**Who needs it and why**
- A firm that rents gait trainers to rehabilitation clinics. Patients with weak or paralysed legs practise walking, with a therapist behind them.
- The product is a wearable leg exoskeleton with powered hips and knees, and its batteries and computer on the back.
- Units change wearers several times a day and get hard use.

**Wearer and fit**
- Up to 100 kg, 1.60 to 1.85 m tall, 370 to 440 mm across the hips.
- One therapist refits it in 10 minutes with hand tools.
- The legs swing 40° aside for transfer from a wheelchair.

**Performance**
- Standing up, sitting down, and walking at 1.5 km/h in steps of up to 450 mm.
- Hips move from 15° back to 120° forward, knees from straight to 120°.
- In swing, each leg lifts 14 kg acting at the knee.
- One hour on a charge. Packs are 48.1 V nominal, to suit the clinics' chargers, and change by hand.

**Loads**
- Wearer on the feet: 1,000 N.
- Thigh support 700 N and shin support 600 N, forward.
- Therapist's pull on the handle: 500 N, backward.

**Limits**
- 27 kg with batteries. The wearer must not carry it.
- No more than 90 mm beyond the wearer's hip on each side, so that arms and crutches pass.

**Safety and environment**
- If power fails or someone presses stop, the legs must not fold under the wearer.
- Finger gaps at moving joints to ISO 13854 (25 mm).
- Indoors, dry, wiped clean.

**Business**
- 100 units a year. A premium product: reliability and repair matter more than price.
- The maker is a medical equipment builder with a general workshop and the usual suppliers of castings, mouldings, machined and sheet parts, textiles, printed parts, electronics and drives.

# The design

**What the legs have to do**

Body proportions put hip to knee at about 0.245 of height, and knee to ankle at 0.246. The range of wearers therefore needs 392 to 453 mm and 394 to 455 mm.

The hardest hip load in swing is a level thigh at the longest setting, 475 mm, with the shank hanging. I allow 3.5 kg for the thigh with its drive and 3.4 kg for shank and foot: (14 × 0.475 + 3.5 × 0.3 + 3.4 × 0.475) × 9.81 = 91 N m.

The hardest knee load is standing up. About 1,100 N of wearer and machine rests above the knees. If it acts 220 mm behind them, each knee needs 1,100 × 0.22 / 2 = 121 N m. About 820 N of it is trunk and backpack, up to 255 mm ahead of the hips: 820 × 0.255 / 2 = 105 N m each.

At 1.5 km/h a 450 mm step lasts 1.08 s. In a 1 s swing the knee bends 60° and returns 50°. With time for speeding up and slowing down, that takes about 147°/s.

**Getting 130 N m into 90 mm of width**

A motor and gearbox on the joint's own axis is the obvious layout. The motor is 42 mm long, a gear for this torque about 30 mm, and pad and angle sensor take 18.5 mm. That is 90.5 mm before any housing, so it loses.

A ball screw lying along the limb is slim. If it pushes a crank, though, the crank's effective arm falls to cos 67.5° = 38% at the ends of a 135° range. I let the screw pull tendons on a round sector instead, whose arm is constant. The hip then stands 78 mm outside the wearer's hip.

The sector radii are 48 mm at the hip and 55 mm at the knee. Over 155° and 135° both need 130 mm of stroke, so one cartridge serves all four joints.

**One cartridge, four times**

The motor gives 0.5 N m continuously and 1.4 N m at peak. With a 3 mm lead the ratios are 2π × 48 / 3 = 100 and 2π × 55 / 3 = 115. At 80% efficiency the hip gives 40 N m rated and 112 N m peak, the knee 46 and 129. At 172°/s the knee motor turns at 3,300 rpm and generates 38 V, which 48 V can drive.

Peak tendon force is 129 / 0.055 = 2.35 kN. Two 3 mm steel ropes, 11.8 kN together, run straight to the sector and extend the joint. The flexing tendons must turn round idlers of only 17 mm, too tight for such rope. They are two loops of 2 mm HMPE, whose four falls hold 16.4 kN. Where the falls turn back on the top idler, they load its needle bush with 4.7 kN, against 6.7 kN static. The pivot runs in two bearings of 4.8 kN each.

The ropes pull 12 mm off the screw's axis, and the loops about 16 mm. Bronze shoes 64 mm long take the tipping moment, 28 N m from the ropes and up to 38 N m from the loops, at no more than about 20 MPa on their flanks. Two angular contact bearings take the thrust at the motor end. The other screw bearings float.

**When the power goes**

A spring-applied 2 N m brake on each motor holds 2 × 115 = 230 N m at the knee and 2 × 100 = 200 N m at the hip, against 121 and 105 in standing up. The stop button cuts the drive supply, and its second contact sets the brakes without firmware. The brake adds 260 g and 26 mm to each hip drive. Without it the hips would go free, and a paralysed wearer would fold there. Braked legs don't balance, so the therapist must still steady the wearer.

**Length, width and transfer**

Each strut is a 20 mm rod in a 28 mm tube, squeezed by one M6 screw. A key in a closed keyway prevents turning and ends the travel. At least 57 mm of rod stays in the tube. Keyways lie on the sides, away from fore-and-aft bending. The thigh rod sees 129 N m / 639 mm³ = 202 MPa, which suits 7075-T6.

The hip brackets have prongs that pass each other in the pelvis block, under clamped caps. A passive pivot 130 mm below each hip swings the leg aside. Its latch holds the leg within 4° in walking and opens to 50° for transfer.

**Putting the machine's weight on the floor**

The ankle stands outside the shoe, so the foot plate has an outrigger below it. Two springs of 35 N/mm, 28 mm either side of the pivot, give about 1 N m per degree. That lifts the foot in swing; it isn't meant to carry the wearer. The sole bears through four 2 kN load cells, which tell the computer where the weight is.

**The back**

A frame milled from 6061 plate is spine, electronics box and heat spreader in one. Two packs of thirteen cells slide onto its sides: 13 × 3.7 = 48.1 V, and 2 × 48.1 × 2 Ah = 192 Wh. The therapist's grips, the controller's cradle and the stop button are all within reach from behind.

**Making a hundred**

Casting or moulding tools would be spread over a few hundred pieces of a kind each year. Housings, sectors and clamps are milled from 7075, with their fits reached from as few sides as possible. Motor cans and bells are turned. The back plate, shin shells and foot brackets are cut and bent from 5052 sheet. Covers are printed in PA12, which allows vents and hoods without tooling; keys and badges are printed in resin. Pads and straps are cut and sewn. Motors, screws, bearings, brakes, cells, load cells and buckles are bought.

**Cables that survive the joints**

Two braided cables leave each side of the pelvis. The knee's cable hangs in a loop outside the knee, which supplies slack for thigh length. The foot lead crosses the knee at its axis and lies coiled in the shank rod, so the shank can change by 100 mm. Plug pairs under the pelvis cover let a whole leg come off.

**Assembly and service**

Cartridges are built first, then closed between their shells with the sector and, at the knee, the thigh strut. A side slot admits a spanner to the tendons' tension bolt. The boards go into the frame. Legs are wired on the bench and bolted to the brackets. The legs' covers, textiles and batteries follow.

**Check against the brief**

- Wearer's size: met. Thigh 385 to 475 mm, shank 375 to 475 mm, hips 357 to 454 mm.
- Refit in 10 minutes: to be tested.
- Transfer: the pivot opens to 50°. The knee drive's top then swings about 40 mm toward the wearer, and further with a short thigh, so the room there is to be tested.
- Joint ranges: met at the knee, 0 to 135°. The hip's stops allow −20 to 135°, but for the shortest wearers a 25 mm finger gap ends flexion near 95°, so 120° is missed there. The knee drive must sit lower on the thigh, to leave 25 mm even at 135°; how far has to be worked out, and it may crowd the knee.
- Swing load: met at peak torque, 112 against 91 N m. This exceeds the continuous rating, so heating is to be tested.
- Standing up: 129 against 121 N m at the knee and 112 against 105 N m at the hip by calculation, to be tested. A wearer who sits further back needs crutches or help. Missed for the shortest from a level seat: with hip flexion ended at 95° they can lean only 5°, which brings the trunk's weight, about 300 mm up, 26 mm ahead of the hips. Each knee then needs (820 × 0.366 + 280 × 0.196) / 2 = 178 N m. Until the knee drive sits lower, the therapist must seat them higher: with the thighs 30° below level they can lean 35°, and each knee needs (820 × 0.167 + 280 × 0.17) / 2 = 92 N m. The tallest need a higher seat too: from a level one the hip's 135° stop lets them lean 45°, and each knee needs (820 × 0.241 + 280 × 0.227) / 2 = 131 N m. With the thighs 10° below level that falls to (820 × 0.2 + 280 × 0.223) / 2 = 113 N m.
- Sitting down: met for the tallest, as friction helps the motors: over 1.4 × 115 = 161 N m against 131. For the shortest, 178 N m isn't shown, so they need the higher seat here as well.
- Walking: a 450 mm step takes about 15° of hip each way, which the range covers. Speed, 172 against 147°/s, is to be tested.
- One hour: the packs allow a mean of 192 W, of which the four brakes take 4 × 7 = 28 W, to be tested. Pack voltage and change by hand: met.
- Foot load: with the machine's own weight, 1.3 kN on one cell is within its 2 kN. Bending of the foot plate is to be tested.
- Thigh support: 700 N at its tip, 96 mm out, gives about 320 MPa beside the countersinks, which 7075-T6 stands. It also twists the yoke with 700 × 0.133 = 93 N m. M5 screws in the clamp on the thigh rod would hold only 75, so it has M6, for 75 × 20.1 / 14.2 = 106 N m. To be tested.
- Shin support: about 110 MPa in its spine. The arm's grip on the tube, 600 N × 88 mm = 53 N m, is to be tested.
- Handle: met, about 11 MPa in one grip, against about 48 MPa for printed PA12.
- Mass: missed. I estimate 31.5 kg. Carbon struts and supports would save some, but I chose metal for its clamps and threads. The weight stands on the floor, not on the wearer. It is 4.5 kg too much, 0.5 kg of it in the hip brakes. By their volume, all struts and supports weigh about 2 kg, so carbon there can't make that up. Will the buyer accept 31.5 kg, or must the frame, pelvis and drive housings be lightened too?
- Width: met with the legs straight down, 78 mm. Missed at the latch's 4° for wearers above about 1.65 m: for the tallest, the foot plate's edge, 34.5 mm out, swings 893 × sin 4° = 62 mm further, to 97 mm. The latch must hold the leg within 3°, which brings that edge to 81 mm.
- Power loss: met by calculation. The brakes hold 230 N m at the knee against 178 at worst, and 200 N m at the hip against 105.
- Finger gaps: met at the knee, 25 mm. Missed at the hip: with the shortest thigh and 135° of flexion, the knee's motor cap closes to less than 2 mm from the hip drive. Until the knee drive sits lower, the therapist enters the thigh's length at each fitting, and the controller ends hip flexion where 25 mm are left, near 95° for the shortest. Missed too at the abduction and ankle stops, whose faces close on each other. A flexible boot must close in each of these stops, and still leave the latch and the ankle's screws within reach.
- Environment: met for dry rooms. Sealed pivot bearings and lapped covers are the only seals. Wiping clean is open: the motor caps have vents, and pads and straps are fabric. A wipeable cloth has to be chosen, and damp wiping over the vents tested.
- Hard use: the life of the ball screws, and of the HMPE loops on their 17 mm idlers, has yet to be worked out and tested, and an interval set for changing them.
- Volume: the processes suit 100 a year. Price: not costed.

**Short thighs, the latch and open stops**

The model that follows doesn't have the lower knee drive, the closer latch or the boots yet. They and the buyer's answer on mass hold up its release.

design.py (build123d, millimetres) builds the pieces and their assembly, and ends with product, the parts list, where each made piece names the folder of its shop programs. Its other words: bodies: what moves as one, the first standing still; joins: how the copies of a body hold; joints: a tree, each at 0 in the pose drawn; stops: copies that meet at the end of a range; couples: gears, screws, belts and cables; springs: their two ends; cables: drawn only; order: each copy with the way it comes from, and how far; show: about six seconds of the product at work; stands: false if it is held, hung or bolted down; carries: the load of its use; yearly: how many are made in a year; spec: the ratings, loads, sizes and flows of such a product; drives: what moves each axis; tools: tool points with their payload; balances: it walks, flies, swims or balances; harnesses: wires and cables with their ends, holds and runs, cut to length. Part 1 of 5:

FILE: design.py
"""Lower-limb rehabilitation exoskeleton: driven hips and knees, sprung ankles, backpack with batteries and computer.

x is the wearer's right, y is forward, z is up. Handed pieces are drawn for the right leg and mirrored.
"""
import math
from collections import defaultdict
from functools import cache

from build123d import *


# Skeleton
HIP_X = 232                      # middle plane of a hip drive
THIGH_IN, SHANK_IN = 16, 14      # each strut stands so far inside the joint above it
THIGH, SHANK, ANKLE_HEIGHT = 440, 445, 115
ABDUCTION_DROP = 130
HIP_DRIVE_TILT = 20
HIP_RANGE, KNEE_RANGE, ANKLE_RANGE = (-20, 135), (0, 135), (-10, 10)
ABDUCTION_RANGE, ABDUCTION_LATCHED = (-2, 50), 4   # it walks latched; unlatched, the legs swing wide for transfer
ROTATION_RANGE, LATCH_RANGE = (-5, 30), (0, 42)
WIDTH_TRAVEL = (-10, 38.5)       # a side: 357 to 454 between the hip pads
THIGH_TRAVEL, SHANK_TRAVEL = (-55, 35), (-70, 30)

LEFT, RIGHT = -1, 1
LEAN = 7
HIP_ANGLE = {LEFT: 16.8, RIGHT: -4.5}
KNEE_ANGLE = {LEFT: 15, RIGHT: 1.5}
ANKLE_ANGLE = {LEFT: 5.2, RIGHT: 9.7}
ABDUCTION_ANGLE = {LEFT: 0, RIGHT: -1.6}

# Drive cartridge, about the screw's axis, heights from the nose idler
LEAD, SCREW_D, JOURNAL_D, NUT_D, NUT_NOSE_D = 3, 12, 10, 20, 18
TENDON_X, TENDON_BACK, ROPE_D, STOP_END, ROPE_SEAT = 9, 12, 3, (6, 12), 17    # the two steel ropes that extend the joint
LOOP_D, LOOP_X, FALLS_X, FALLS_W = 2, 3.6, (1.3, 3.6), 10                     # the two loops, of two falls each, that flex it
IDLER_Y, IDLER_R, IDLER_W, IDLER_BORE, IDLER_PIN, TOP_IDLER_Z = 21.5, 8.5, 12, 12, 8, 180
BOBBIN_Y, BOBBIN_Z, BOBBIN_W, LOOP_PIN, EAR_Z = 16.2, 7.5, 11, 5, -7
FORK_GAP = IDLER_W + 0.4
CARRIAGE_H, NUT_H, CARRIAGE_HIGH = 34, 24, 155.5
SHOE_X, SHOE_W, SHOE_H, SHOE_BOSS, TRACK_X, TRACK_Z = 13.5, 10, 64, 30, 18, (9, 206)
SHOE_PLAY = 0.15   # to the floor of each track; the flanks guide
TAIL_TOP, STOP_T = 23, 2
HEAD_Z, HEAD_TOP, THRUST_Z, THRUST_W, THRUST_D, SHIM_T = 192, 212, 194.5, 8, 26, 0.2
TAIL_SCREWS, HEAD_SCREWS = [(3, 2.5), (22, 14)], [(-19, 198.5), (24, 198.5)]
TAIL_DOWEL, HEAD_DOWEL = (11.5, 10), (-19, 207.5)
CAN_SCREWS = [(x, y) for x in (-12.5, 12.5) for y in (-12.5, 12.5)]
# Motor, heights from the top of the head block
CAN_D, CAN_H, CAN_FLOOR, STATOR_D, STACK = 54, 58, 4, 50, (12, 44)
HUB_D, HUB_TOP, ROTOR_Z, KEY_Z = 18, 45, 11, (18, 34)
BELL_Z, BELL_TOP, BELL_SCREW_Z, BELL_SCREW_ANGLES = 51, 60, 54.5, (90, 210, 330)
BRAKE_D, BRAKE_H, BRAKE_SCREW_R, BRAKE_SCREW_ANGLES = 46, 26, 19.5, (30, 150, 270)
ENCODER_SCREWS, ENCODER_T = [(-19.5, 0), (19.5, 0)], 1
HOLDER_H, HOLDER_STEM, MAGNET_H, MAGNET_GAP = 6, 4, 3, 0.4

# Drive housings, about the pivot
HIP_SECTOR, KNEE_SECTOR, SECTOR_RIM, SECTOR_HALF, SECTOR_BORE = 48, 55, 2.5, 12.5, 23.5
HIP_ANCHORS, KNEE_ANCHORS = (222, 22), (-4, 180)   # angles at which ropes and loops leave the rim for their anchors
ROPE_BEND, LOOP_BEND, GROOVE_CUTTER = (15, 70), (20, 65), 40   # radius and angle by which they then turn inward
PIVOT_SEAT, BELL_SEAT, TAIL_SEAT, PIVOT_W = 32, 16, 9, 10   # H7, in which the outer rings of bearings 3804, 688 and 684 slide
HIP_BAY, KNEE_BAY, BAY_DEPTH = (29, 35, 195, 20), (30, -4, 160, 22), 22   # the sectors' pockets: radius, from, to, width
KEEPER_T, KEEPER_SCREWS = 1, [(-3, 8.5), (9, -9)]   # from the seat of a rope's stop end
KNEE_STOP, KNEE_STOP_D = (47, 81), 8   # radius and angle of the pin that stops the straight knee
KNEE_SHELL_BACK, NECK_TOP = -3, -50    # these stay 25 apart at full flexion, a finger's room by ISO 13854
SPANNER_WINDOW = (7.5, 31.5, 145, 151)   # under the cap, level with the tension bolt's head when the joint is fully extended
HIP_SCREW_Y, KNEE_SCREW_Y = HIP_SECTOR + TENDON_BACK, KNEE_SECTOR + TENDON_BACK
HIP_NOSE_Z, KNEE_NOSE_Z = 0, 42
SHELL_HALF, SHELL_INSIDE, SHELL_DEPTH, SHELL_RIM = 20, 16, 34, 2.5
CHEEK_X, BOSS_X, BOSS_D, SENSOR_WASHER = 13.5, 25, 50, 0.5
SHAFT_JOURNAL, SHAFT_SEAT, SHAFT_COLLAR, SHAFT_BORE, SHAFT_WEB = 20.01, SECTOR_BORE + 0.07, (26, 10.5), 14, 6
SHAFT_FLOOR = BOSS_X + SENSOR_WASHER - MAGNET_GAP - HOLDER_H
SENSOR_COVER_SCREWS, SENSOR_COVER_H = [(-11, -16), (11, -16)], 9.5
CAP_R, CAP_WALL = 34, 2.2
HIP_CAP = (128, 312)    # skirt and crown, from the nose idler
KNEE_CAP = (145, 322)
CROWN_SCREW, HIP_BADGE_AT = (12, 309), (62, 96)
HIP_SPACER_SCREWS, HIP_DOWELS, HIP_WIRE_Y = [(17, 60), (35, 50), (34, 100)], [(26, 55), (33, 89)], 48
MOUNT_X = (-37, -23)
STRUT_SCREW_Y = 22.5
CABLE_COVER_AT, CABLE_COVER_Z, CABLE_COVER_SCREWS = (27, 33), (88, 186), [(48, 100), (48, 140)]
CABLE_GUIDE_AT = (31.5, 49, 179)
SHELL_SLOT, PANEL_SCREWS = ((33, 126), (33, 164)), [(42, 46), (49, 70)]

# Struts
TUBE_D, TUBE_BORE, ROD_D, ROD_BORE, COLLAR_D, STRUT_PLAY = 28, 20, 20, 13, 36, 0.05   # tubes and rods are turned so much under size
COLLAR_H, COLLAR_KEY_Z, PINCH_AT, PINCH_SEAT, TUBE_SLIT = 30, 20, (-25, 17), 6, 45
KEY_D, KEY_TOP, KEY_HEAD, KEY_L = 4.5, 17.5, 10, (7, 9.5)   # key screws: point, head's face from the strut's axis, head, thread's and point's end
SOCKET_Z, SOCKET_H, SOCKET_FLOOR, SOCKET_BEVEL, THIGH_COLLAR_Z = 64, 28, 8, 10, 178
SOCKET_SCREWS, COLLAR_SCREWS = [(STRUT_SCREW_Y, 6), (STRUT_SCREW_Y, 19)], [(STRUT_SCREW_Y, 7), (STRUT_SCREW_Y, 23)]
THIGH_TUBE_L = THIGH_COLLAR_Z + COLLAR_H - SOCKET_Z - SOCKET_FLOOR
THIGH_ROD_L, SHANK_TUBE_L, SHANK_ROD_L = 176, 200, 232
NECK_END, SPIGOT_D, SPIGOT_L, SPIGOT_ROOT, CROSS_PIN_IN, STRUT_PRESS = -66, 22, 38, 1.5, 17, 0.04   # pressed and pinned
SHANK_COLLAR_Z = NECK_END - SHANK_TUBE_L + COLLAR_H
YOKE_HALF, YOKE_FLOOR, YOKE_SEAT, YOKE_END, YOKE_KEY_Z, YOKE_SLIT = 17, -15, -18, -46, -27, -12
YOKE_KEY_ANGLE, YOKE_PINCH, YOKE_PINCH_SEAT = 90 - sum(ROTATION_RANGE) / 2, [(16.5, -25), (16.5, -38.5)], -11
TONGUE_HALF, ABDUCTION_PIN, ABDUCTION_SEAT = 8.95, 12, 14
SUPPORT_AT, SUPPORT_TILT, SUPPORT_SCREWS = (-35, -30), 10, [(y, z) for y in (-11, 11) for z in (-8, 8)]
LATCH_PIN, LATCH_TAB, LATCH_SPRING_Z, LATCH_SPRING_X = (6.5, -102), (6, 28), -84, (-21, 8.2)
LATCH_BORE = 4.98   # 0.03 tight on its dowel pin
LINK_CLIP_SCREW, LINK_CLIP_TURN = (-8, -98), 25
CUFF_X, CUFF_Z, CUFF_R, CUFF_STRAP_Z = -88, -115, 52, 35
SPINE_HALF, SPINE_T, SPINE_H, CUFF_SCREWS = 12, 6, 80, [(x, z) for x in (-6, 6) for z in (-33, 33)]   # under the straps
CUFF_PINCH = [(-22.5, -9), (-22.5, 9)]

# Ankle and foot, about the ankle pivot
ANKLE_HALF, ROCKER_HALF, ROCKER_REACH, ROCKER_TOP, FORK_FLOOR = 18, 9, 44, 14, -6
ANKLE_SOCKET_Z, ANKLE_SOCKET_TOP, ANKLE_SOCKET_D = 37, 67, 27
ANKLE_GRUB = (14, 0)   # the set screw that keeps the pivot pin in
SPRING_Y, SPRING_FLOOR, SPRING_D, SPRING_WIRE, SPRING_COILS, SPRING_FREE = 28, -74, 23, 4, 11, 73.5   # 35 N/mm, 320 MPa of shear range a stride
THRUST_SCREWS = {"Front": (SPRING_Y, -3.5, 40), "Rear": (-SPRING_Y, -5.3, 20)}   # ball's place, and length; set so that a limp foot rests level
PAD_SEAT, LIMIT_PIN, LIMIT_PIN_Z = 4, (8, 65), -84
KNOB_R, KNOB_THREAD = 11, 13
ANKLE_BACK, ANKLE_WEB, ANKLE_COVER_SCREW = -44, 13.5, (-39, -70)
FOOT_BOARD_Z, FOOT_BOARD_GAP, FOOT_BOARD_SCREWS = -38, 2, [(-12, 0), (12, 0)]
TREAD_T, SOLE_PLATE_T, SOLE_GAP, SOLE_T, CUSHION_T, CUSHION_CUT, SLEEVE_D = 3, 3, 1.5, 9, 3, 3.5, 12
SOLE_PLATE_Z = TREAD_T - ANKLE_HEIGHT
SOLE_Z = SOLE_PLATE_Z + SOLE_PLATE_T + SOLE_GAP
SOLE_TOP = SOLE_Z + SOLE_T
ANKLE_SCREWS, FOOT_WIRE_HOLE = [(x, y) for x in (-11, 11) for y in (12, -32)], (0, -51)
HEEL_X, BINDING_AT = -88, (-83, 62)
LOAD_CELLS = {"heel": (-97, -69), "ankle": (0, -10), "inner toe": (-106, 184), "outer toe": (-48, 184)}
LOAD_CELL_D, LOAD_CELL_H = 24, 7
LOAD_CELL_SEAT = SOLE_Z - SOLE_GAP + LOAD_CELL_H
SOLE_SCREWS, SOLE_SLEEVE_D = [(-122, -20), (-42, -55), (-126, 128), (-30, 128)], 6
HEEL_SCREWS, BINDING_SCREWS = [(-22, -52), (22, -52)], [(x, y) for x in (-22, 22) for y in (-18, 18)]

# Backpack, about the middle of the hip axis
FRAME_HALF, FRAME_Z, FRAME_FRONT, FRAME_BACK, FRAME_WALL, FRAME_FLOOR = 76, (195, 600), -143, -205, 7, -201
PLATE_SCREWS = [(x, z) for x in (-72.5, 72.5) for z in (235, 345, 465, 590)]
PELVIS_HALF, PELVIS_BOTTOM, PELVIS_SCREW_Y = 66, 28, -166
PELVIS_SCREWS, PELVIS_DOWELS = (-54, -20, 20, 54), (-37, 37)
BRACKET_Z, BRACKET_FRONT, BRACKET_BACK, PRONGS, PRONG_H = 115, -166, -184, (37, -15), 18
WIDTH_PIN_X, SLIDE_CAP_X, SLIDE_CAP_T, SLIDE_CAP_SCREWS = 15, 51, 7, (-56, 0, 56)
MOUNT_SCREWS, MOUNT_DOWELS, MOUNT_SEAT = (-36, -12, 12, 36), (-24, 24), BRACKET_BACK - 3
MOUNT_SCREW_X, MOUNT_FLANGE = HIP_X + sum(MOUNT_X) / 2, (13, 9)
MOUNT_SCREW_SPOTS = [(MOUNT_SCREW_X - column, z) for column in (0, MOUNT_FLANGE[0] + 1) for z in MOUNT_SCREWS]
BRACKET_CLIP_X = 150
BOARD_T, BOARD_GAP, THERMAL_PAD_T = 1.6, 5, 6
SERVO_SIZE, SERVO_X, SERVO_Z = (56, 74), 38, {"knee": 269, "hip": 347}
POWER_SIZE, POWER_Z, COMPUTER_SIZE, COMPUTER_Z = (130, 82), 447, (130, 64), 547
THERMAL_PADS = {"Servo board": [(0, -4)], "Power board": [(-30, 7), (0, -11.5), (30, 7)]}   # under the MOSFETs
RESISTOR_Z, RESISTOR_SCREWS, RESISTOR_FOOT, RESISTOR_H = 501.5, [(-15, 0), (15, 0)], 2, 12
THERMOSTAT_AT, THERMOSTAT_TAB, THERMOSTAT_L = (26, 505), 1.5, 16   # TO-220
BRIDGE_SCREWS, BRIDGE_Y, BRIDGE_SEAT = (262, 392), -176, FRAME_FLOOR + 4.5
CABLE_PORTS, CABLE_PORT_Y = {"hip": 8, "knee": 22}, -193
SINK_Z, SINK_SCREWS = (205, 368), [(x, z) for x in (-37, 37) for z in (222, 352)]
SHROUD_Z, SHROUD_BACK, SHROUD_SCREWS = (197, 376), -232, [(x, z) for x in (-49, 49) for z in (212, 244, 262, 362)]
UPPER_COVER_Z, UPPER_COVER_SCREWS = (452, 596), [(-36, 497), (36, 497), (-36, 580), (36, 580)]
UPPER_COVER_BACK, BACK_BADGE_AT = FRAME_BACK - 24, (0, 528)
PELVIS_COVER_SCREWS, PELVIS_PORT = [(-24, 42), (24, 42)], (20, 10)
HANDLE_FEET = [(x, z) for x in (-61, 61) for z in (395, 584)]
CONTROLLER_AT, CONTROLLER_TILT, CONTROLLER_HALF = (0, -268, 574), 22, 13
CONTROLLER_SCREWS, CONTROLLER_MAGNETS = [(-84, -18), (-84, 18), (77, -20), (77, 20)], [(-45, 0), (45, 0)]
CRADLE_PEGS, PEG_H = [(-60, 0), (60, 0)], 4.5
DISPLAY_X, KEYS_X, KEY_PITCH, SMALL_KEY_AT, STEP_KEY_AT = -23, 55, 13.5, (41, -14), (88, 0)
CORD_PORT, BUSH_STEM = (-57, 501.5), 10   # M10 x 1
BUTTONS = {"Power button": (32, -168), "Stop button": (-32, -168)}

# Battery, from its inner bottom edge
BATTERY_AT, BATTERY_W, BATTERY_H, BATTERY_HALF, BATTERY_WALL = (76.5, -181, 205), 111.5, 370, 22, 2.2
DOCK_W, DOCK_H, DOCK_WIRE_Z, SOCKET_X = 36, 48, 16, 21
SOCKET_SHROUD, PLUG_L = (18.7, 10.7, 9), 16
DOCK_SCREWS, RAIL_Z, RAIL_SCREWS = [(-13, 24), (13, 24)], (60, 300), (80, 180, 280)
CELLS, CELL_X, CELL_Z, CELL_PITCH, CELL_L, CELL_D, TAB_T = 13, 24, 96, 20.5, 65, 18.4, 0.3
PACK_BOARD_Y, PACK_BOARD_Z, PACK_BOARD_SCREWS = 9.8, (22, 363), [(80, 30), (56, 357)]
PACK_LEADS = [(58, 66), (52, 66)]
CATCH_W, CATCH_T, CATCH_ROOM, CATCH_SCREW_Z, CATCH_Z = 16, 2.5, 3.2, 329, (322, 336, 384)   # foot, root of the arm, tip

CLEARANCE = {2.5: 2.9, 3: 3.4, 4: 4.5, 5: 5.5, 6: 6.6}
PITCH = {3: 0.5, 4: 0.7, 5: 0.8, 6: 1, 8: 1.25}
CAP_HEAD, LEAD_IN = {3: 5.5, 4: 7, 5: 8.5, 6: 10}, 0.4
SEAM_W, SEAM_DEPTH, LAYER_GAP = 0.9, 0.3, 0.1
TIGHT, SLIP = -0.02, 0.02   # reamers for a dowel pin that is pressed in, and for one that only locates
ADD, CUT, KEEP = Mode.ADD, Mode.SUBTRACT, Mode.INTERSECT
X, Y, Z = Vector(1, 0, 0), Vector(0, 1, 0), Vector(0, 0, 1)
AXES = {"X": X, "Y": Y, "Z": Z}


# ---------------------------------------------------------------- Sketches and features

def polar(radius, angle):
    return radius * math.cos(math.radians(angle)), radius * math.sin(math.radians(angle))


def outline(*corners):
    """A closed outline through corners (u, v), or (u, v, radius) where it is rounded."""
    points, turns = [Vector(c[0], c[1]) for c in corners], []
    for k, (corner, here) in enumerate(zip(corners, points)):
        back, on = (points[k - 1] - here).normalized(), (points[(k + 1) % len(points)] - here).normalized()
        if len(corner) > 2 and corner[2]:
            half = math.acos(back.dot(on)) / 2
            leg, rise = corner[2] / math.tan(half), corner[2] / math.sin(half) - corner[2]
            turns.append([here + back * leg, here + (back + on).normalized() * rise, here + on * leg])
        else:
            turns.append([here])
    with BuildSketch() as shape:
        with BuildLine():
            for k, turn in enumerate(turns):
                if (turn[0] - turns[k - 1][-1]).length > 1e-6:
                    Line(turns[k - 1][-1], turn[0])
                if len(turn) > 1:
                    ThreePointArc(*turn)
        make_face()
    face = shape.face()
    return Sketch([face if face.normal_at().Z > 0 else -face])


def symmetric(*corners):
    """An outline from its half at u >= 0."""
    return outline(*corners, *[(-c[0], *c[1:]) for c in corners[::-1] if c[0]])


def oblong(u0, u1, v0, v1, radius=0):
    return outline((u0, v0, radius), (u1, v0, radius), (u1, v1, radius), (u0, v1, radius))


def centred(width, height, radius=0):
    return oblong(-width / 2, width / 2, -height / 2, height / 2, radius)


def discs(d, *spots):
    with BuildSketch() as shape:
        with Locations(*(spots or [(0, 0)])):
            Circle(d / 2)
    return shape.sketch


def slot(start, end, width):
    with BuildSketch() as shape:
        SlotCenterPoint((Vector(start) + Vector(end)) / 2, end, width)
    return shape.sketch


def arc_slot(radius, start, end, width):
    with BuildSketch() as shape:
        with BuildLine(mode=Mode.PRIVATE):
            arc = CenterArc((0, 0), radius, min(start, end), abs(end - start))
        SlotArc(arc, width)
    return shape.sketch


def hexagon(across):
    with BuildSketch() as shape:
        RegularPolygon(across / 2, 6, major_radius=False)
    return shape.sketch


def blend(radius, *sketches):
    """The sketches as one, with the inside corners rounded for the cutter."""
    with BuildSketch() as shape:
        for sketch in sketches:
            add(sketch)
        face = shape.face()
        hollow = [v for v in shape.vertices() if sum(face.is_inside(Vector(v) + polar(0.1, a)) for a in range(3, 360, 15)) > 13]
        if hollow:
            fillet(hollow, radius)
    return shape.sketch


def across(axis, at):
    """The sketch plane across an axis. Its (u, v) are (y, z), (x, z) or (x, y)."""
    return {"X": Plane.YZ.offset(at), "Y": Plane.XZ.offset(-at), "Z": Plane.XY.offset(at)}[axis]


def pad(sketch, axis, start, end, mode=ADD):
    extrude(across(axis, min(start, end)) * sketch, abs(end - start), dir=AXES[axis], mode=mode)


def pocket(sketch, axis, start, end):
    pad(sketch, axis, start, end, CUT)


def taper(axis, *sections, mode=ADD):
    """A ruled loft through (place on the axis, sketch)."""
    loft([across(axis, at) * sketch for at, sketch in sections], ruled=True, mode=mode)


def turned(*profile, at=Location(), mode=ADD):
    """A profile of (radius, z), revolved about z."""
    revolve(at * (Plane.XZ * outline(*profile)), Axis.Z.located(at), mode=mode)


def facing(axis, at, way, spots):
    """Places on a face, with z along the axis (way 1) or against it (-1)."""
    return [Plane(across(axis, at).from_local_coords(spot), z_dir=AXES[axis] * way).location for spot in spots]


def tapped(d, axis, mouth, end, spots, blind=True):
    """Threads at their major diameter; the tap drill of a blind one goes three pitches deeper."""
    pocket(discs(d, *spots), axis, mouth, end)
    if blind:
        pocket(discs(d - PITCH[d], *spots), axis, end, end + math.copysign(3 * PITCH[d], end - mouth))


def bolt_holes(d, axis, mouth, end, spots, seat=None, sunk=False):
    """Clearance holes: plain, counterbored down to a seat, or countersunk for ISO 10642."""
    pocket(discs(CLEARANCE[d], *spots), axis, mouth, end)
    if seat is not None:
        pocket(discs(CAP_HEAD[d] + 1, *spots), axis, mouth, seat)
    if sunk:
        for place in facing(axis, mouth, math.copysign(1, mouth - end), spots):
            turned((0, 0), (1.12 * d, 0), (0, -1.12 * d), at=place, mode=CUT)


def lead_in(d, axis, *mouths, spot=(0, 0)):
    """Chamfers a bore's mouths, each (place on the axis, the way that it opens)."""
    for at, way in mouths:
        turned((0, 0), (d / 2 + LEAD_IN, 0), (d / 2, -LEAD_IN), (0, -LEAD_IN), at=facing(axis, at, way, [spot])[0], mode=CUT)


def mirrored(piece, about=Plane.YZ):
    with BuildPart() as other:
        add(piece)
        mirror(about=about, mode=Mode.REPLACE)
    return other.part


def corners_of(size, inset=4):
    return [(x * (size[0] / 2 - inset), y * (size[1] / 2 - inset)) for x in (-1, 1) for y in (-1, 1)]


class Fold:
    """The middle line of a bent sheet or strap, seen along z. Moves are lengths, or (radius, angle) turning left.
    The blank's u runs along the line from `point`, its v along z."""

    def __init__(self, thickness, point, heading, ahead, behind=(), hollow=False):
        self.thickness, self.point, self.heading = thickness, Vector(point), heading
        self.runs = []   # (u at its start, u at its end, place at its start, radius, angle)
        for way, moves in ((1, ahead), (-1, behind)):
            u, place = 0, Pos(self.point) * Rot(0, 0, heading)
            for move in moves:
                radius, angle = move if isinstance(move, tuple) else (0, 0)
                length = radius * math.radians(abs(angle)) if angle else move
                centre = Pos(0, math.copysign(radius, angle))
                step = centre * Rot(0, 0, way * angle) * centre.inverse() if angle else Pos(way * length, 0)
                self.runs.append((*sorted((u, u + way * length)), place if way > 0 else place * step, radius, angle))
                u, place = u + way * length, place * step
            if way > 0:
                self.tip = place.position
        if behind:   # the two runs that meet at the point are one
            back = self.runs.pop(len(ahead))
            self.runs[0] = (back[0], self.runs[0][1], *back[2:])
        self.start, self.end = min(r[0] for r in self.runs), max(r[1] for r in self.runs)
        self.outside = 1 if (sum(r[4] for r in self.runs) < 0) != hollow else -1   # the face that shows: its left-hand one, or its right

    def at(self, u, v=0):
        """A place on a straight run: x along it, y along z, z out of its right-hand face."""
        u0, _, place, _, _ = next(r for r in self.runs if r[0] <= u <= r[1] and not r[4])
        return place * Pos(u - u0, -self.thickness / 2, v) * Rot(90, 0, 0)


def folded(blank, fold):
    """The blank, bent along the fold."""
    half = fold.thickness / 2
    with BuildPart() as sheet:
        for u0, u1, place, radius, angle in fold.runs:
            strip = Pos(-u0, 0) * Sketch((blank & oblong(u0, u1, -999, 999)).faces())
            if not angle:
                extrude(place * (Plane.XZ.offset(half) * strip), fold.thickness, dir=place.y_axis.direction)
                continue
            hinge = Axis((0, math.copysign(radius, angle), 0), (0, 0, angle)).located(place)
            for edge in strip.edges().group_by(Axis.X)[0]:
                low, high = sorted(v.Y for v in edge.vertices())
                revolve(place * (Plane.YZ * oblong(-half, half, low, high)), hinge, abs(angle))
    return sheet.part


def stitched(blank, fold, seams):
    """Likewise, with seams (u0, u1, v0, v1) sunk into its outside."""
    face = fold.outside * fold.thickness / 2
    with BuildPart() as sheet:
        add(folded(blank, fold))
        for u0, u1, v0, v1 in seams:
            section = Plane.YZ * oblong(face - fold.outside * SEAM_DEPTH, face + fold.outside * LAYER_GAP / 2, v0, v1)
            for start, end, place, radius, angle in fold.runs:
                a, b = max(u0, start) - start, min(u1, end) - start
                if a < b and angle:
                    hinge = Axis((0, math.copysign(radius, angle), 0), (0, 0, angle)).located(place)
                    revolve((place * section).rotate(hinge, math.degrees(a / radius)), hinge, math.degrees((b - a) / radius), mode=CUT)
                elif a < b:
                    extrude(place * Pos(a, 0) * section, b - a, dir=place.x_axis.direction, mode=CUT)
    return sheet.part


def edge_seams(start, end, half):
    return [(start, end, v - SEAM_W / 2, v + SEAM_W / 2) for v in (-half, half)]


def cross_seams(places, start, end):
    return [(u - SEAM_W / 2, u + SEAM_W / 2, start, end) for u in places]


def eye(radius, way=1, *reach):
    """Moves that take webbing round a bar, to the left (way 1) or right, and lay it back on itself."""
    slope, tight = math.radians(45), 1.5 * WEB_T
    drop = 2 * radius - WEB_T - LAYER_GAP - (radius + tight) * (1 - math.cos(slope))
    turn = [(radius, 180 * way), *reach, (radius, 45 * way)] if reach else [(radius, 225 * way)]
    return *turn, drop / math.sin(slope), (tight, -45 * way)


def flat(blank, thickness, start=0):
    with BuildPart() as sheet:
        pad(blank, "Z", start, start + thickness)
    return sheet.part


# ---------------------------------------------------------------- Drive cartridge

@cache
def make_carriage():
    """Takes the ball nut's nose, the two shoes, the ropes' stop ends in open seats, and the loops' bobbin between two cheeks."""
    half = BOBBIN_W / 2 + 0.3
    with BuildPart() as carriage:
        pad(symmetric((5, -11.5), (9.5, -6.5, 5), (15.5, -6.5), (15.5, 6.5), (6, 11.6)), "Z", 0, CARRIAGE_H)
        pad(symmetric((13, -17), (15.5, -6.5)), "Z", 8, ROPE_SEAT + 3)
        pad(symmetric((15.5, 6.5), (9, 21.5)), "Z", 0, 12)
        pad(oblong(-9, 9, 10.4, 21.5), "Z", EAR_Z, 0)
        pocket(discs(NUT_NOSE_D), "Z", 0, CARRIAGE_H)   # M18 x 1
        pocket(discs(NUT_D + 0.2), "Z", 0, NUT_H)
        pocket(oblong(-half, half, -1, 20, 2.1), "Y", 11.6, 30)
        bolt_holes(4, "Z", EAR_Z, -1, [(0, BOBBIN_Y)])
        for way in (-1, 1):
            rope = (way * TENDON_X, -TENDON_BACK)
            pocket(discs(ROPE_D + 1, rope) + slot(rope, (way * 20, -TENDON_BACK), ROPE_D + 0.2), "Z", 8, ROPE_SEAT + 3)
            pocket(discs(STOP_END[0] + 0.2, rope), "Z", ROPE_SEAT, ROPE_SEAT + 3)
            pocket(Pos(0, CARRIAGE_H / 2) * centred(SHOE_W - 0.04, SHOE_BOSS - 0.04, 3.5), "X", way * SHOE_X, way * SHELL_INSIDE)
    return carriage.part


@cache
def make_guide_shoe():
    """Pressed into the carriage, and greased."""
    with BuildPart() as shoe:
        pad(centred(SHOE_W, SHOE_BOSS, 3.5), "Z", 0, SHELL_INSIDE + 0.1 - SHOE_X)
        pad(centred(SHOE_W, SHOE_H, 3.5), "Z", SHELL_INSIDE + 0.1 - SHOE_X, TRACK_X - SHOE_PLAY - SHOE_X)
    return shoe.part


@cache
def make_tail_block():
    """Fork of the nose idler, and seat of the screw's tail bearing, which floats in it and so takes no thrust."""
    with BuildPart() as block:
        pad(outline((-7, 4), (8, -7), (29, -7, 7), (29, TAIL_TOP), (-7, TAIL_TOP)), "X", -SHELL_INSIDE, SHELL_INSIDE)
        pocket(centred(FORK_GAP, 80), "Z", -7, TAIL_TOP - 5.3)
        pocket(oblong(-11, 11, 8, 40, 4.1), "Z", TAIL_TOP - 6.5, TAIL_TOP)   # clear of the carriage's ear
        pocket(discs(TAIL_SEAT), "Z", TAIL_TOP - 4.4, TAIL_TOP)   # bearing 684, with 0.4 of float
        pocket(discs(7), "Z", 0, TAIL_TOP)
        lead_in(TAIL_SEAT, "Z", (TAIL_TOP, 1))
        pocket(discs(IDLER_PIN + TIGHT, (IDLER_Y, 0)) + discs(4 + TIGHT, TAIL_DOWEL), "X", -SHELL_INSIDE, SHELL_INSIDE)
        tapped(4, "X", -SHELL_INSIDE, SHELL_INSIDE, TAIL_SCREWS, blind=False)
    return block.part


@cache
def make_head_block():
    """Seat of the thrust bearings and the motor, and fork of the top idler."""
    with BuildPart() as block:
        pad(oblong(-SHELL_INSIDE, SHELL_INSIDE, -23.5, 31), "Z", HEAD_Z, HEAD_TOP)
        pad(oblong(-SHELL_INSIDE, SHELL_INSIDE, 14, 31) - centred(FORK_GAP, 80), "Z", TOP_IDLER_Z - 7, HEAD_Z)
        turned((0, HEAD_Z), (6.75, HEAD_Z), (6.75, THRUST_Z - 1), (10, THRUST_Z - 1), (10, THRUST_Z),
               (THRUST_D / 2, THRUST_Z), (THRUST_D / 2, HEAD_TOP), (0, HEAD_TOP), mode=CUT)   # two bearings 7000
        lead_in(THRUST_D, "Z", (HEAD_TOP, 1))
        pocket(discs(IDLER_PIN + TIGHT, (IDLER_Y, TOP_IDLER_Z)) + discs(4 + TIGHT, HEAD_DOWEL), "X", -SHELL_INSIDE, SHELL_INSIDE)
        tapped(4, "Z", HEAD_TOP, HEAD_TOP - 9.5, CAN_SCREWS)
        for way in (-1, 1):
            tapped(5, "X", way * SHELL_INSIDE, way * 6, HEAD_SCREWS)
    return block.part


@cache
def make_idler():
    """The four falls lie side by side on it."""
    half, bed, root, rim = IDLER_W / 2, FALLS_W / 2, IDLER_R - LOOP_D / 2, IDLER_R + 0.8
    with BuildPart() as idler:
        turned((IDLER_BORE / 2, -half), (rim, -half), (rim, -bed), (root, -bed), (root, bed), (rim, bed), (rim, half), (IDLER_BORE / 2, half))
    return idler.part


def stop_pad_blank():
    return discs(19) - discs(13)


@cache
def make_stop_pad():
    return flat(stop_pad_blank(), STOP_T)


@cache
def make_motor_can():
    """Its spigot pilots in the bearing bore and clamps the outer rings, through a shim that is chosen to suit them.
    The leads leave by the window."""
    spigot, bore = THRUST_Z + 2 * THRUST_W + SHIM_T - HEAD_TOP, STATOR_D / 2 + 0.025
    with BuildPart() as can:
        turned((10.5, spigot), (THRUST_D / 2 - 0.02, spigot), (THRUST_D / 2 - 0.02, 0), (CAN_D / 2, 0), (CAN_D / 2, CAN_H),
               (bore + 0.5, CAN_H), (bore, CAN_H - 0.5), (bore, STACK[0]), (23.5, STACK[0]), (23.5, CAN_FLOOR), (10.5, CAN_FLOOR))
        bolt_holes(4, "Z", CAN_FLOOR, 0, CAN_SCREWS)
        pocket(oblong(-6, 6, -40, -19, 4), "Z", 0, 16)
        for angle in BELL_SCREW_ANGLES:
            extrude(Rot(0, 0, angle) * (across("X", 22) * discs(CLEARANCE[3], (0, BELL_SCREW_Z))), 8, mode=CUT)
    return can.part


BRAKE_SCREWS = [polar(BRAKE_SCREW_R, angle) for angle in BRAKE_SCREW_ANGLES]


@cache
def make_end_bell():
    """Its rim pilots the brake. The bearing has 0.5 of float."""
    spigot, pilot, rim, seat = STATOR_D / 2, BRAKE_D / 2 + 0.02, BELL_TOP + 1.5, BELL_Z + 5.5
    with BuildPart() as bell:
        turned((8.3, BELL_Z), (spigot - 0.5, BELL_Z), (spigot, BELL_Z + 0.5), (spigot, CAN_H), (CAN_D / 2, CAN_H), (CAN_D / 2, rim - 2),
               (CAN_D / 2 - 2, rim), (pilot, rim), (pilot, BELL_TOP), (6, BELL_TOP), (6, seat), (BELL_SEAT / 2, seat), (BELL_SEAT / 2, BELL_Z + 0.3))   # bearing 688
        tapped(3, "Z", BELL_TOP, BELL_Z, BRAKE_SCREWS, blind=False)
        for angle in BELL_SCREW_ANGLES:
            radial = Rot(0, 0, angle) * Pos(spigot, 0, BELL_SCREW_Z) * Rot(0, 90, 0)
            turned((0, 1), (1.5, 1), (1.5, -7), (1.25, -7), (1.25, -8.5), (0, -8.5), at=radial, mode=CUT)
    return bell.part


@cache
def make_rotor_hub():
    """Keyed to the screw. The locknut clamps the thrust bearings' inner rings through it."""
    nose, bore = THRUST_Z + 2 * THRUST_W - HEAD_TOP, JOURNAL_D / 2
    with BuildPart() as hub:
        turned((bore + 0.3, nose), (7.75, nose), (7.75, 3), (10, 3), (10, ROTOR_Z), (HUB_D / 2 - 0.02, ROTOR_Z),
               (HUB_D / 2 - 0.02, HUB_TOP - 0.5), (HUB_D / 2 - 0.5, HUB_TOP), (bore, HUB_TOP), (bore, nose + 0.3))
        pocket(oblong(0, 6.4, -1.5, 1.5), "Z", nose, HUB_TOP)   # DIN 6885, 3 x 3
    return hub.part


@cache
def make_pivot_shaft(stock=0):
    """Ground, and pressed into the sector up to its collar. The end at the collar takes the angle sensor's magnet holder."""
    journal, seat, end, bore = SHAFT_JOURNAL / 2 + stock, SHAFT_SEAT / 2 + stock, CHEEK_X + PIVOT_W - 0.2, SHAFT_BORE / 2
    collar, under, web = SHAFT_COLLAR[0] / 2, SHAFT_COLLAR[1], SHAFT_FLOOR - SHAFT_WEB
    with BuildPart() as shaft:
        turned((HOLDER_STEM / 2, web), (HOLDER_STEM / 2, SHAFT_FLOOR), (bore, SHAFT_FLOOR), (bore, end), (9.3, end), (journal, end - 0.7), (journal, CHEEK_X),
               (11.3, CHEEK_X), (collar, SECTOR_HALF), (collar, under), (seat, under), (seat, -SECTOR_HALF), (11.3, -CHEEK_X),
               (journal, -CHEEK_X), (journal, 0.7 - end), (9.3, -end), (bore, -end), (bore, web))   # bearings 3804
    return shaft.part


@cache
def make_magnet_holder():
    """Of aluminium: it keeps a sensor's magnet 3 mm and more from the steel, which would short its field."""
    stem = HOLDER_STEM / 2 + 0.015
    with BuildPart() as holder:
        turned((0, -5), (stem - 0.4, -5), (stem, -4.6), (stem, 0), (4, 0), (4, HOLDER_H), (3.05, HOLDER_H), (3.05, HOLDER_H - MAGNET_H), (0, HOLDER_H - MAGNET_H))
    return holder.part


MOTOR_HOLDER_Z = BOARD_GAP - MAGNET_GAP - HOLDER_H   # from the face that carries the encoder


@cache
def make_ball_screw():
    """12 x 3 with machined ends. The brake's hub sits on a flat."""
    shoulder, end = HEAD_TOP + BELL_Z, HEAD_TOP + BELL_TOP + BRAKE_H + MOTOR_HOLDER_Z
    with BuildPart() as screw:
        turned((0, TAIL_TOP - 4), (2, TAIL_TOP - 4), (2, TAIL_TOP), (2.7, TAIL_TOP), (2.7, TAIL_TOP + 0.5), (SCREW_D / 2, TAIL_TOP + 0.5),
               (SCREW_D / 2, THRUST_Z), (JOURNAL_D / 2, THRUST_Z), (JOURNAL_D / 2, shoulder), (4, shoulder), (4, end),
               (HOLDER_STEM / 2, end), (HOLDER_STEM / 2, end - 6), (0, end - 6))
        pocket(slot((0, HEAD_TOP + KEY_Z[0] + 1.4), (0, HEAD_TOP + KEY_Z[1] - 1.4), 3 + TIGHT), "X", 3.2, 6)   # keyseat 3 P9, DIN 6885
        pocket(oblong(3.5, 5, -4, 4), "Z", HEAD_TOP + BELL_TOP + 1, end)
    return screw.part


@cache
def make_ball_nut():
    with BuildPart() as nut:
        turned((6.05, 0), (NUT_D / 2, 0), (NUT_D / 2, NUT_H), (NUT_NOSE_D / 2, NUT_H), (NUT_NOSE_D / 2, CARRIAGE_H), (6.05, CARRIAGE_H))
    return nut.part


@cache
def make_rotor_key():
    with BuildPart() as key:
        pad(oblong(-1.5, 1.5, *KEY_Z, 1.5), "X", 3.2, 6.2)
    return key.part


@cache
def make_stator():
    """The stack, with an end winding above and below."""
    low, high = STACK
    with BuildPart() as stator:
        turned((14.5, low), (15.5, low), (15.5, low - 5, 2), (23, low - 5, 2), (23, low), (STATOR_D / 2, low),
               (STATOR_D / 2, high), (23, high), (23, high + 5, 2), (15.5, high + 5, 2), (15.5, high), (14.5, high))
    return stator.part


@cache
def make_brake():
    with BuildPart() as brake:
        turned((7.5, 0), (BRAKE_D / 2, 0), (BRAKE_D / 2, BRAKE_H), (7.5, BRAKE_H), (7.5, 7.5), (16.5, 7.5), (16.5, 3.5), (7.5, 3.5))
        bolt_holes(3, "Z", BRAKE_H, 0, BRAKE_SCREWS)
        tapped(3, "Z", BRAKE_H, BRAKE_H - 7, ENCODER_SCREWS)
    return brake.part


@cache
def make_brake_disc():
    with BuildPart() as disc:
        turned((0, 1), (7, 1), (7, 3.7), (16, 3.7), (16, 7.3), (7, 7.3), (7, 12), (0, 12))
        pocket(discs(8) - oblong(3.5, 5, -4, 4), "Z", 0, 12)
    return disc.part


@cache
def make_tendon_bobbin():
    """The two flexion loops lie in its grooves. A bolt draws it toward the carriage's ear, which tensions loops and ropes together."""
    inner, outer = LOOP_X - LOOP_D / 2 - 0.1, LOOP_X + LOOP_D / 2 + 0.1
    half = [(4, inner), (LOOP_PIN / 2, inner), (LOOP_PIN / 2, outer), (4, outer), (4, BOBBIN_W / 2), (0, BOBBIN_W / 2)]
    with BuildPart() as bobbin:
        turned(*half, *[(r, -z) for r, z in half[::-1]])
        tapped(4, "X", -4, 4, [(0, 0)], blind=False)
    return bobbin.part


# ---------------------------------------------------------------- Drive housings and caps

def shell_features(body, cavity, screw_y, nose_z, skirt):
    """What hip and knee shells share: wall and rim, pivot boss, shoe track, and the holes for cartridge and cap."""
    def on_cartridge(spots):
        return [(screw_y + y, nose_z + z) for y, z in spots]

    cartridge = Pos(screw_y, nose_z)
    pad(blend(6, body, discs(BOSS_D)), "X", 0, SHELL_HALF)
    pocket(cavity, "X", 0, SHELL_INSIDE)
    pad(discs(BOSS_D - 3), "X", CHEEK_X, BOSS_X)
    pocket(discs(PIVOT_SEAT), "X", 0, CHEEK_X + PIVOT_W)   # bearing 3804
    lead_in(PIVOT_SEAT, "X", (CHEEK_X, -1))
    pocket(discs(27), "X", 0, BOSS_X)
    pocket(cartridge * oblong(-SHOE_W / 2 - 0.025, SHOE_W / 2 + 0.025, *TRACK_Z, 3.5), "X", 0, TRACK_X)
    for y0, y1 in ((9, 28), (-22, -9)):
        pocket(cartridge * oblong(y0, y1, 28 if y0 > 0 else 106, skirt - 2, 5), "X", SHELL_INSIDE, TRACK_X - 0.5)
    pocket(cartridge * oblong(*SPANNER_WINDOW, 1.6), "X", SHELL_INSIDE, SHELL_HALF)
    for d, spots in ((IDLER_PIN, [(IDLER_Y, 0), (IDLER_Y, TOP_IDLER_Z)]), (4, [TAIL_DOWEL, HEAD_DOWEL])):   # these locate both blocks
        pocket(discs(d + SLIP, *on_cartridge(spots)), "X", SHELL_INSIDE, SHELL_HALF)
    bolt_holes(4, "X", SHELL_HALF, SHELL_INSIDE, on_cartridge(TAIL_SCREWS), sunk=True)
    bolt_holes(5, "X", SHELL_HALF, SHELL_INSIDE, on_cartridge(HEAD_SCREWS), sunk=True)
    tapped(3, "X", SHELL_HALF, SHELL_INSIDE, on_cartridge(cap_screws(skirt)), blind=False)
    tapped(3, "X", BOSS_X, CHEEK_X, ENCODER_SCREWS + SENSOR_COVER_SCREWS, blind=False)


def cap_screws(skirt):
    return [(-24, skirt + 12), (24, skirt + 12)]


def strut_screws():
    return [(y, SOCKET_Z + z) for y, z in SOCKET_SCREWS] + [(y, THIGH_COLLAR_Z + z) for y, z in COLLAR_SCREWS]


@cache
def make_knee_shell_a():
    front, back, top = KNEE_SCREW_Y + SHELL_DEPTH, KNEE_SCREW_Y - SHELL_DEPTH, KNEE_NOSE_Z + HEAD_TOP
    nose, spine = KNEE_NOSE_Z - 14, 15
    socket, collar = SOCKET_Z + SOCKET_H + 0.1, (THIGH_COLLAR_Z - 0.1, THIGH_COLLAR_Z + COLLAR_H + 0.1)
    stop_y, stop_z = polar(*KNEE_STOP)
    body = outline((KNEE_SHELL_BACK, 0), (KNEE_SHELL_BACK, 60, 6), (spine, 60, 4), (spine, collar[1]), (26.5, collar[1], 4), (back, 222, 10), (back, top), (front, top),
                   (front, nose, 13), (58, nose, 12), polar(BOSS_D / 2, -42))
    cavity = outline((-70, -70), (-70, socket), (spine + SHELL_RIM, socket), (spine + SHELL_RIM, collar[0]), (5, collar[0]), (5, collar[1] + 3),
                     (27, collar[1] + 3), (27, collar[1]), (29.3, collar[1]), (back + SHELL_RIM, 221.5, 10), (back + SHELL_RIM, top + 9), (front - SHELL_RIM, top + 9),
                     (front - SHELL_RIM, nose + SHELL_RIM, 10.5), (60, nose + SHELL_RIM), (60, -70))
    with BuildPart() as shell:
        shell_features(body, cavity, KNEE_SCREW_Y, KNEE_NOSE_Z, KNEE_CAP[0])
        pad(oblong(KNEE_SHELL_BACK, stop_y - 1.5, stop_z - 10, stop_z + 7) - discs(KNEE_STOP_D, (stop_y, stop_z)), "X", SECTOR_HALF + 0.5, SHELL_INSIDE)   # the sector's pin meets it
        bolt_holes(5, "X", SHELL_HALF, SHELL_INSIDE, strut_screws(), sunk=True)
        pocket(slot(*SHELL_SLOT, 13), "X", SHELL_INSIDE, SHELL_HALF)
        tapped(3, "X", SHELL_HALF, SHELL_INSIDE, CABLE_COVER_SCREWS + PANEL_SCREWS, blind=False)
    return shell.part


@cache
def make_knee_shell_b():
    return mirrored(make_knee_shell_a())


@cache
def make_hip_shell_a():
    back, front, top = HIP_SCREW_Y + SHELL_DEPTH, HIP_SCREW_Y - SHELL_DEPTH, HIP_NOSE_Z + HEAD_TOP
    nose = HIP_NOSE_Z - 14
    body = outline(polar(BOSS_D / 2, 160), (-15, 34, 12), (3, 44, 16), (front, 108, 20), (front, top), (back, top), (back, nose, 13),
                   (38, nose, 20), polar(BOSS_D / 2, -72))
    cavity = outline((-70, -70), (-70, 53), (8.9, 53), (front + SHELL_RIM, 107.5, 20), (front + SHELL_RIM, top + 9), (back - SHELL_RIM, top + 9),
                     (back - SHELL_RIM, nose + SHELL_RIM, 10.5), (52, nose + SHELL_RIM), (52, -70))
    with BuildPart() as shell:
        shell_features(body, cavity, HIP_SCREW_Y, HIP_NOSE_Z, HIP_CAP[0])
        bolt_holes(5, "X", SHELL_HALF, SHELL_INSIDE, HIP_SPACER_SCREWS, sunk=True)
        pocket(discs(5.05, *HIP_DOWELS), "X", SHELL_INSIDE, SHELL_HALF)
    return shell.part


@cache
def make_hip_shell_b():
    return mirrored(make_hip_shell_a())


@cache
def make_hip_spacer():
    """Lies between the hip shells, and takes the mount's screws"""
    with BuildPart() as spacer:
        pad(outline((10, 54, 5), (41.5, 40, 6), (41.5, 107, 5), (29, 107, 5)), "X", -SHELL_INSIDE, SHELL_INSIDE)
        pocket(discs(12, (30, 73)), "X", -SHELL_INSIDE, SHELL_INSIDE)
        pocket(discs(5, *HIP_DOWELS), "X", -SHELL_INSIDE, SHELL_INSIDE)
        tapped(5, "X", -SHELL_INSIDE, SHELL_INSIDE, HIP_SPACER_SCREWS, blind=False)
    return spacer.part


def cap_features(skirt, crown, shoulder, hood, vent_top, gill_top):
    """Half a motor cap: a round body that runs out into a flat sleeve, with a hood on one edge and two rows of vents."""
    def body(inset):
        r = CAP_R - inset
        head = [(r, crown - inset, shoulder - inset)] if shoulder < 20 else [(r, crown - 40, 90), (r - 7, crown - inset, shoulder - inset)]
        return (0, skirt + 3 + inset), (r - 15, skirt + 3 + inset), (r + 0.4, skirt + 40, 90), *head, (0, crown - inset)

    half, deep = SHELL_HALF + CAP_WALL, SHELL_DEPTH + CAP_WALL + 0.2
    sleeve = oblong(-half, half, -deep + min(hood, 0), deep + max(hood, 0), 3)
    turned(*body(0))
    taper("Z", (skirt, sleeve), (HEAD_TOP + 3, sleeve), (HEAD_TOP + 20, centred(24, 60, 3)))
    turned(*body(CAP_WALL), mode=CUT)
    pocket(centred(2 * SHELL_HALF, 2 * SHELL_DEPTH + 0.4), "Z", skirt, HEAD_TOP + 0.3)
    pad(oblong(0, 50, -50, 50), "Z", skirt, crown, KEEP)
    way = math.copysign(1, hood)
    pocket(oblong(-12, 12, skirt + 8, HEAD_TOP - 6, 4), "Y", way * (deep - 0.8) + hood, way * deep + hood)   # sunk panel in the hood
    vents = [oblong(9, 40, z, z + 2.6, 1.3) for z in range(vent_top, HEAD_TOP + 18, -8)]
    pocket(Sketch(vents), "Y", -20 * way, 40 * way)
    gills = [slot((-min(20, (z - skirt) / 3 - 4) * way, z), (min(19, (z - skirt) / 3) * way, z), 2.6) for z in range(gill_top, skirt + 24, -8)]
    pocket(Sketch(gills), "X", half + 0.8, 40)
    bolt_holes(3, "X", CAP_R, 0, cap_screws(skirt), seat=half)


@cache
def knee_cap_half(screw_side):
    with BuildPart() as cap:
        cap_features(*KNEE_CAP, 20, 4, 303, 224)
        pocket(oblong(0, SHELL_HALF, -40, -30), "Z", KNEE_CAP[0], 190)   # over the shell's spine
        pad(discs(9, CROWN_SCREW), "X", 0, 24)
        turned((0, KNEE_CAP[1] - 0.8), (2.5, KNEE_CAP[1] - 0.8), (3.5, KNEE_CAP[1]), (0, KNEE_CAP[1]), mode=CUT)   # dimple in the crown
        if screw_side:
            bolt_holes(3, "X", CAP_R, 0, [CROWN_SCREW], seat=4)
        else:
            pocket(discs(2.3, CROWN_SCREW), "X", 0, 11)
    return cap.part


@cache
def make_knee_cap_a():
    return knee_cap_half(True)


@cache
def make_knee_cap_b():
    return mirrored(knee_cap_half(False))


@cache
def make_left_outer_hip_cap():
    with BuildPart() as cap:
        cap_features(*HIP_CAP, 11, -4, 289, 224)
    return cap.part


@cache
def make_right_inner_hip_cap():
    with BuildPart() as cap:
        add(make_left_outer_hip_cap())
        pocket(oblong(-8, 8, HIP_CAP[0] - 9, 192, 7), "X", SHELL_HALF, 40)   # the cable's way in
    return cap.part


@cache
def make_right_outer_hip_cap():
    return mirrored(make_left_outer_hip_cap())


@cache
def make_left_inner_hip_cap():
    return mirrored(make_right_inner_hip_cap())

def sensor_cover_features():
    """A dome over the angle sensor's board, with a way out for its wires at the top."""
    turned((0, 0), (27, 0), (27, SENSOR_COVER_H, 3), (0, SENSOR_COVER_H))
    pocket(discs(49.4) - discs(9, *SENSOR_COVER_SCREWS) - oblong(-30, 30, -30, -16), "Z", 0, SENSOR_COVER_H - 2)
    pocket(oblong(-5, 5, 20, 30), "Z", 0, 6)
    bolt_holes(3, "Z", SENSOR_COVER_H, 0, SENSOR_COVER_SCREWS, seat=5)


@cache
def make_knee_sensor_cover():
    with BuildPart() as cover:
        sensor_cover_features()
    return cover.part


def hip_pad_blank(inset=0):
    return oblong(-29 + inset, 29 - inset, -42 + inset, 28 - inset, 27.5 - inset)


@cache
def make_hip_sensor_cover():
    """Its face is widened to carry the hip pad."""
    with BuildPart() as cover:
        pad(hip_pad_blank(), "Z", SENSOR_COVER_H - 2, SENSOR_COVER_H)
        sensor_cover_features()
    return cover.part


@cache
def make_right_cable_cover():
    """Leads the leg cable up the outside of the knee drive and into its shell. The eye guides the loop.
    Eye and mouths are open toward the shell, so that it goes on over the laid cable"""
    (x, y), (low, high), (eye_x, eye_y, eye_z) = CABLE_COVER_AT, CABLE_COVER_Z, CABLE_GUIDE_AT
    with BuildPart() as cover:
        turned((7, -4, 1), (10.5, -4), (10.5, 4), (7, 4, 1), at=Pos(CABLE_GUIDE_AT))
        pocket(slot((0, eye_y), (eye_x, eye_y), LEG_CABLE_D), "Z", eye_z - 4, eye_z + 4)
        pad(outline((SHELL_HALF, y - 9), (x + 8, y - 9, 9), (x + 8, y + 9, 9), (SHELL_HALF, y + 9)), "Z", low, high)
        pad(oblong(y, y + 21, low + 4, 148, 4), "X", SHELL_HALF, SHELL_HALF + 7)
        pocket(outline((0, y - 7), (x + 6, y - 7, 7), (x + 6, y + 7, 7), (0, y + 7)), "Z", low + 12, high - 2)
        pocket(discs(LEG_CABLE_D, (x - 1, y)) + slot((0, y), (x - 1, y), CLIP_THROAT * LEG_CABLE_D), "Z", low, low + 12)
        pocket(slot((0, low + 24), (x - 2, low + 24), 6), "Y", y - 10, y)   # for the knee sensor's wires
        bolt_holes(3, "X", SHELL_HALF + 7, SHELL_HALF, CABLE_COVER_SCREWS, seat=SHELL_HALF + 4)
    return cover.part


@cache
def make_left_cable_cover():
    return mirrored(make_right_cable_cover())


PANEL_T, PANEL_TOP, FRONT_PANEL_L = 0.8, KNEE_NOSE_Z + KNEE_CAP[0] - 2, 141


def tail_screw_holes(screw_y, nose_z):
    """A panel stays on its shell: the screws come out through it."""
    return Pos(screw_y, nose_z) * discs(9.6, *TAIL_SCREWS)


def side_panel_blank():
    panel = outline((17, 98, 3), (30, 88, 6), (30, 36, 6), (99, 36, 10), (99, PANEL_TOP, 2), (30, PANEL_TOP, 2), (30, 180, 4), (17, 171, 3))
    return panel - slot((33, 126), (33, 138), 7) - tail_screw_holes(KNEE_SCREW_Y, KNEE_NOSE_Z)


def outer_panel_blank():
    panel = outline((55, 86, 8), (44, 78, 8), (34, 52, 20), (34, 36, 6), (99, 36, 10), (99, PANEL_TOP, 2), (55, PANEL_TOP, 2))
    return panel - tail_screw_holes(KNEE_SCREW_Y, KNEE_NOSE_Z) - discs(CLEARANCE[3], *PANEL_SCREWS)


def hip_panel_blank():
    """It runs round the pivot's boss."""
    panel = outline((92, -12, 11), (92, 127, 2), (28, 127, 2), (28, 107.5, 20), (3, 40, 4), (22, 36, 14), (40, 8, 14), (42, -12, 4))
    return panel - tail_screw_holes(HIP_SCREW_Y, HIP_NOSE_Z) - discs(11.6, *HIP_SPACER_SCREWS) - slot((0, 66), HIP_SPACER_SCREWS[0], 11.6)


def front_panel_blank():
    return centred(2 * SHELL_HALF - 1, FRONT_PANEL_L, 2)


@cache
def make_side_panel():
    return flat(side_panel_blank(), PANEL_T)


@cache
def make_outer_panel():
    return flat(outer_panel_blank(), PANEL_T)


@cache
def make_hip_panel():
    return flat(hip_panel_blank(), PANEL_T)


@cache
def make_badge():
    with BuildPart() as badge:
        turned((0, 0), (22.5, 0), (22.5, 1), (20, 2, 4), (0, 2))
    return badge.part


@cache
def make_pivot_plug():
    """Shuts the bearing's bore on the side that has no sensor."""
    with BuildPart() as plug:
        turned((0, 0.3), (12, 0.3), (12, -1.2), (13.3, -1.2), (13.3, 0), (23.5, 0), (23.5, 2, 1.2), (3, 2), (2.4, 1.4), (0, 1.4))
        bolt_holes(3, "Z", 2, 0, ENCODER_SCREWS)
    return plug.part


@cache
def make_front_panel():
    return flat(front_panel_blank(), PANEL_T)


# ---------------------------------------------------------------- Thigh and shank

def tendon_grooves(radius, anchors, ends):
    """(x, width, radius of the root, angle of the anchor, angle where it runs out) of a sector's three grooves."""
    ropes = [(x, ROPE_D + 0.2, radius - ROPE_D / 2, anchors[0], ends[0]) for x in (-TENDON_X, TENDON_X)]
    return [*ropes, (0, FALLS_W, radius - LOOP_D / 2, anchors[1], ends[1])]


HIP_GROOVES = tendon_grooves(HIP_SECTOR, HIP_ANCHORS, (45, 190))
KNEE_GROOVES = tendon_grooves(KNEE_SECTOR, KNEE_ANCHORS, (155, 60))


def rope_bend(radius, anchors):
    """In the sector's side: the centre of the ropes' bend, the angle that they turn by, and the seat of the stop end, with x along it."""
    centre, turn = Rot(0, 0, anchors[0]) * Pos(radius - ROPE_BEND[0], 0), math.copysign(ROPE_BEND[1], anchors[0] - anchors[1])
    return centre, turn, centre * Rot(0, 0, turn) * Pos(ROPE_BEND[0], 0) * Rot(0, 0, math.copysign(90, turn))


def loop_bend(radius, anchors):
    """Likewise for the loops, which end round a cross pin."""
    centre, turn = Rot(0, 0, anchors[1]) * Pos(radius - LOOP_D / 2 - LOOP_BEND[0], 0), math.copysign(LOOP_BEND[1], anchors[1] - anchors[0])
    return centre, turn, centre * Rot(0, 0, turn) * Pos(LOOP_BEND[0] + LOOP_D + 0.2 + LOOP_PIN / 2, 0) * Rot(0, 0, math.copysign(90, turn))


def keeper_place(radius, anchors):
    """The stop end's seat, with y toward the centre of the rope's bend."""
    _, turn, seat = rope_bend(radius, anchors)
    return seat * Rot(180 * (turn < 0), 0, 0)


def rope_keeper_blank():
    return outline((-7, -4, 3), (5.5, -13, 4), (15, -13, 4), (15, 6, 3), (0, 12.5, 4), (-7, 12.5, 4)) - discs(CLEARANCE[3], *KEEPER_SCREWS)


@cache
def make_rope_keeper():
    """Shuts a stop end and the last of its rope into the sector, so that a slack rope can't walk out"""
    return flat(rope_keeper_blank(), KEEPER_T)


def sector_features(radius, anchors, grooves, sensor):
    """Shaft bore with the collar's seat on the sensor's side, and tendon grooves.
    The ropes are laid into their anchors from the sides, and a keeper is screwed over each."""
    pocket(discs(SECTOR_BORE), "X", -SECTOR_HALF, SECTOR_HALF)
    pocket(discs(SHAFT_COLLAR[0] + 2.5), "X", sensor * SHAFT_COLLAR[1], sensor * SECTOR_HALF)
    lead_in(SECTOR_BORE, "X", (sensor * SHAFT_COLLAR[1], sensor))
    for x, width, root, anchor, end in grooves:
        pocket(arc_slot(root + GROOVE_CUTTER / 2, anchor, end, GROOVE_CUTTER), "X", x - width / 2, x + width / 2)
    centre, turn, pin = loop_bend(radius, anchors)
    pocket(centre * arc_slot(LOOP_BEND[0] + GROOVE_CUTTER / 2, 0, turn, GROOVE_CUTTER), "X", -FALLS_W / 2, FALLS_W / 2)
    pocket(pin * discs(LOOP_PIN + TIGHT), "X", -SECTOR_HALF, SECTOR_HALF)
    (centre, turn, seat), (d, length), width = rope_bend(radius, anchors), STOP_END, ROPE_D + 0.4
    channel = centre * (arc_slot(ROPE_BEND[0], 0, turn, width) + slot((ROPE_BEND[0], 0), (ROPE_BEND[0] + 8, math.copysign(4, -turn)), width))
    screws = [(keeper_place(radius, anchors) * Pos(spot)).position for spot in KEEPER_SCREWS]
    for way in (-1, 1):
        tapped(3, "X", way * SECTOR_HALF, way * (SECTOR_HALF - 6.5), screws)
        pocket(channel, "X", way * (TENDON_X - width / 2), way * SECTOR_HALF)
        pocket(seat * oblong(0, length + 1.8, -d / 2 - 1.6, d / 2 + 1.6, 1.6), "X", way * (TENDON_X - d / 2), way * SECTOR_HALF)


def bay_lid(radius, start, end, width):
    """Shuts a sector's pocket flush, so that no finger is drawn in under the shell."""
    half = (end - start) / 2
    with BuildPart() as lid:
        pad(arc_slot(radius, -half, half, width - 0.4), "Z", 0, BAY_DEPTH)
        pocket(arc_slot(radius, -half, half, width - 3), "Z", 2, BAY_DEPTH)
    return lid.part


@cache
def make_hip_sector_lid():
    return bay_lid(*HIP_BAY)


@cache
def make_knee_sector_lid():
    return bay_lid(*KNEE_BAY)
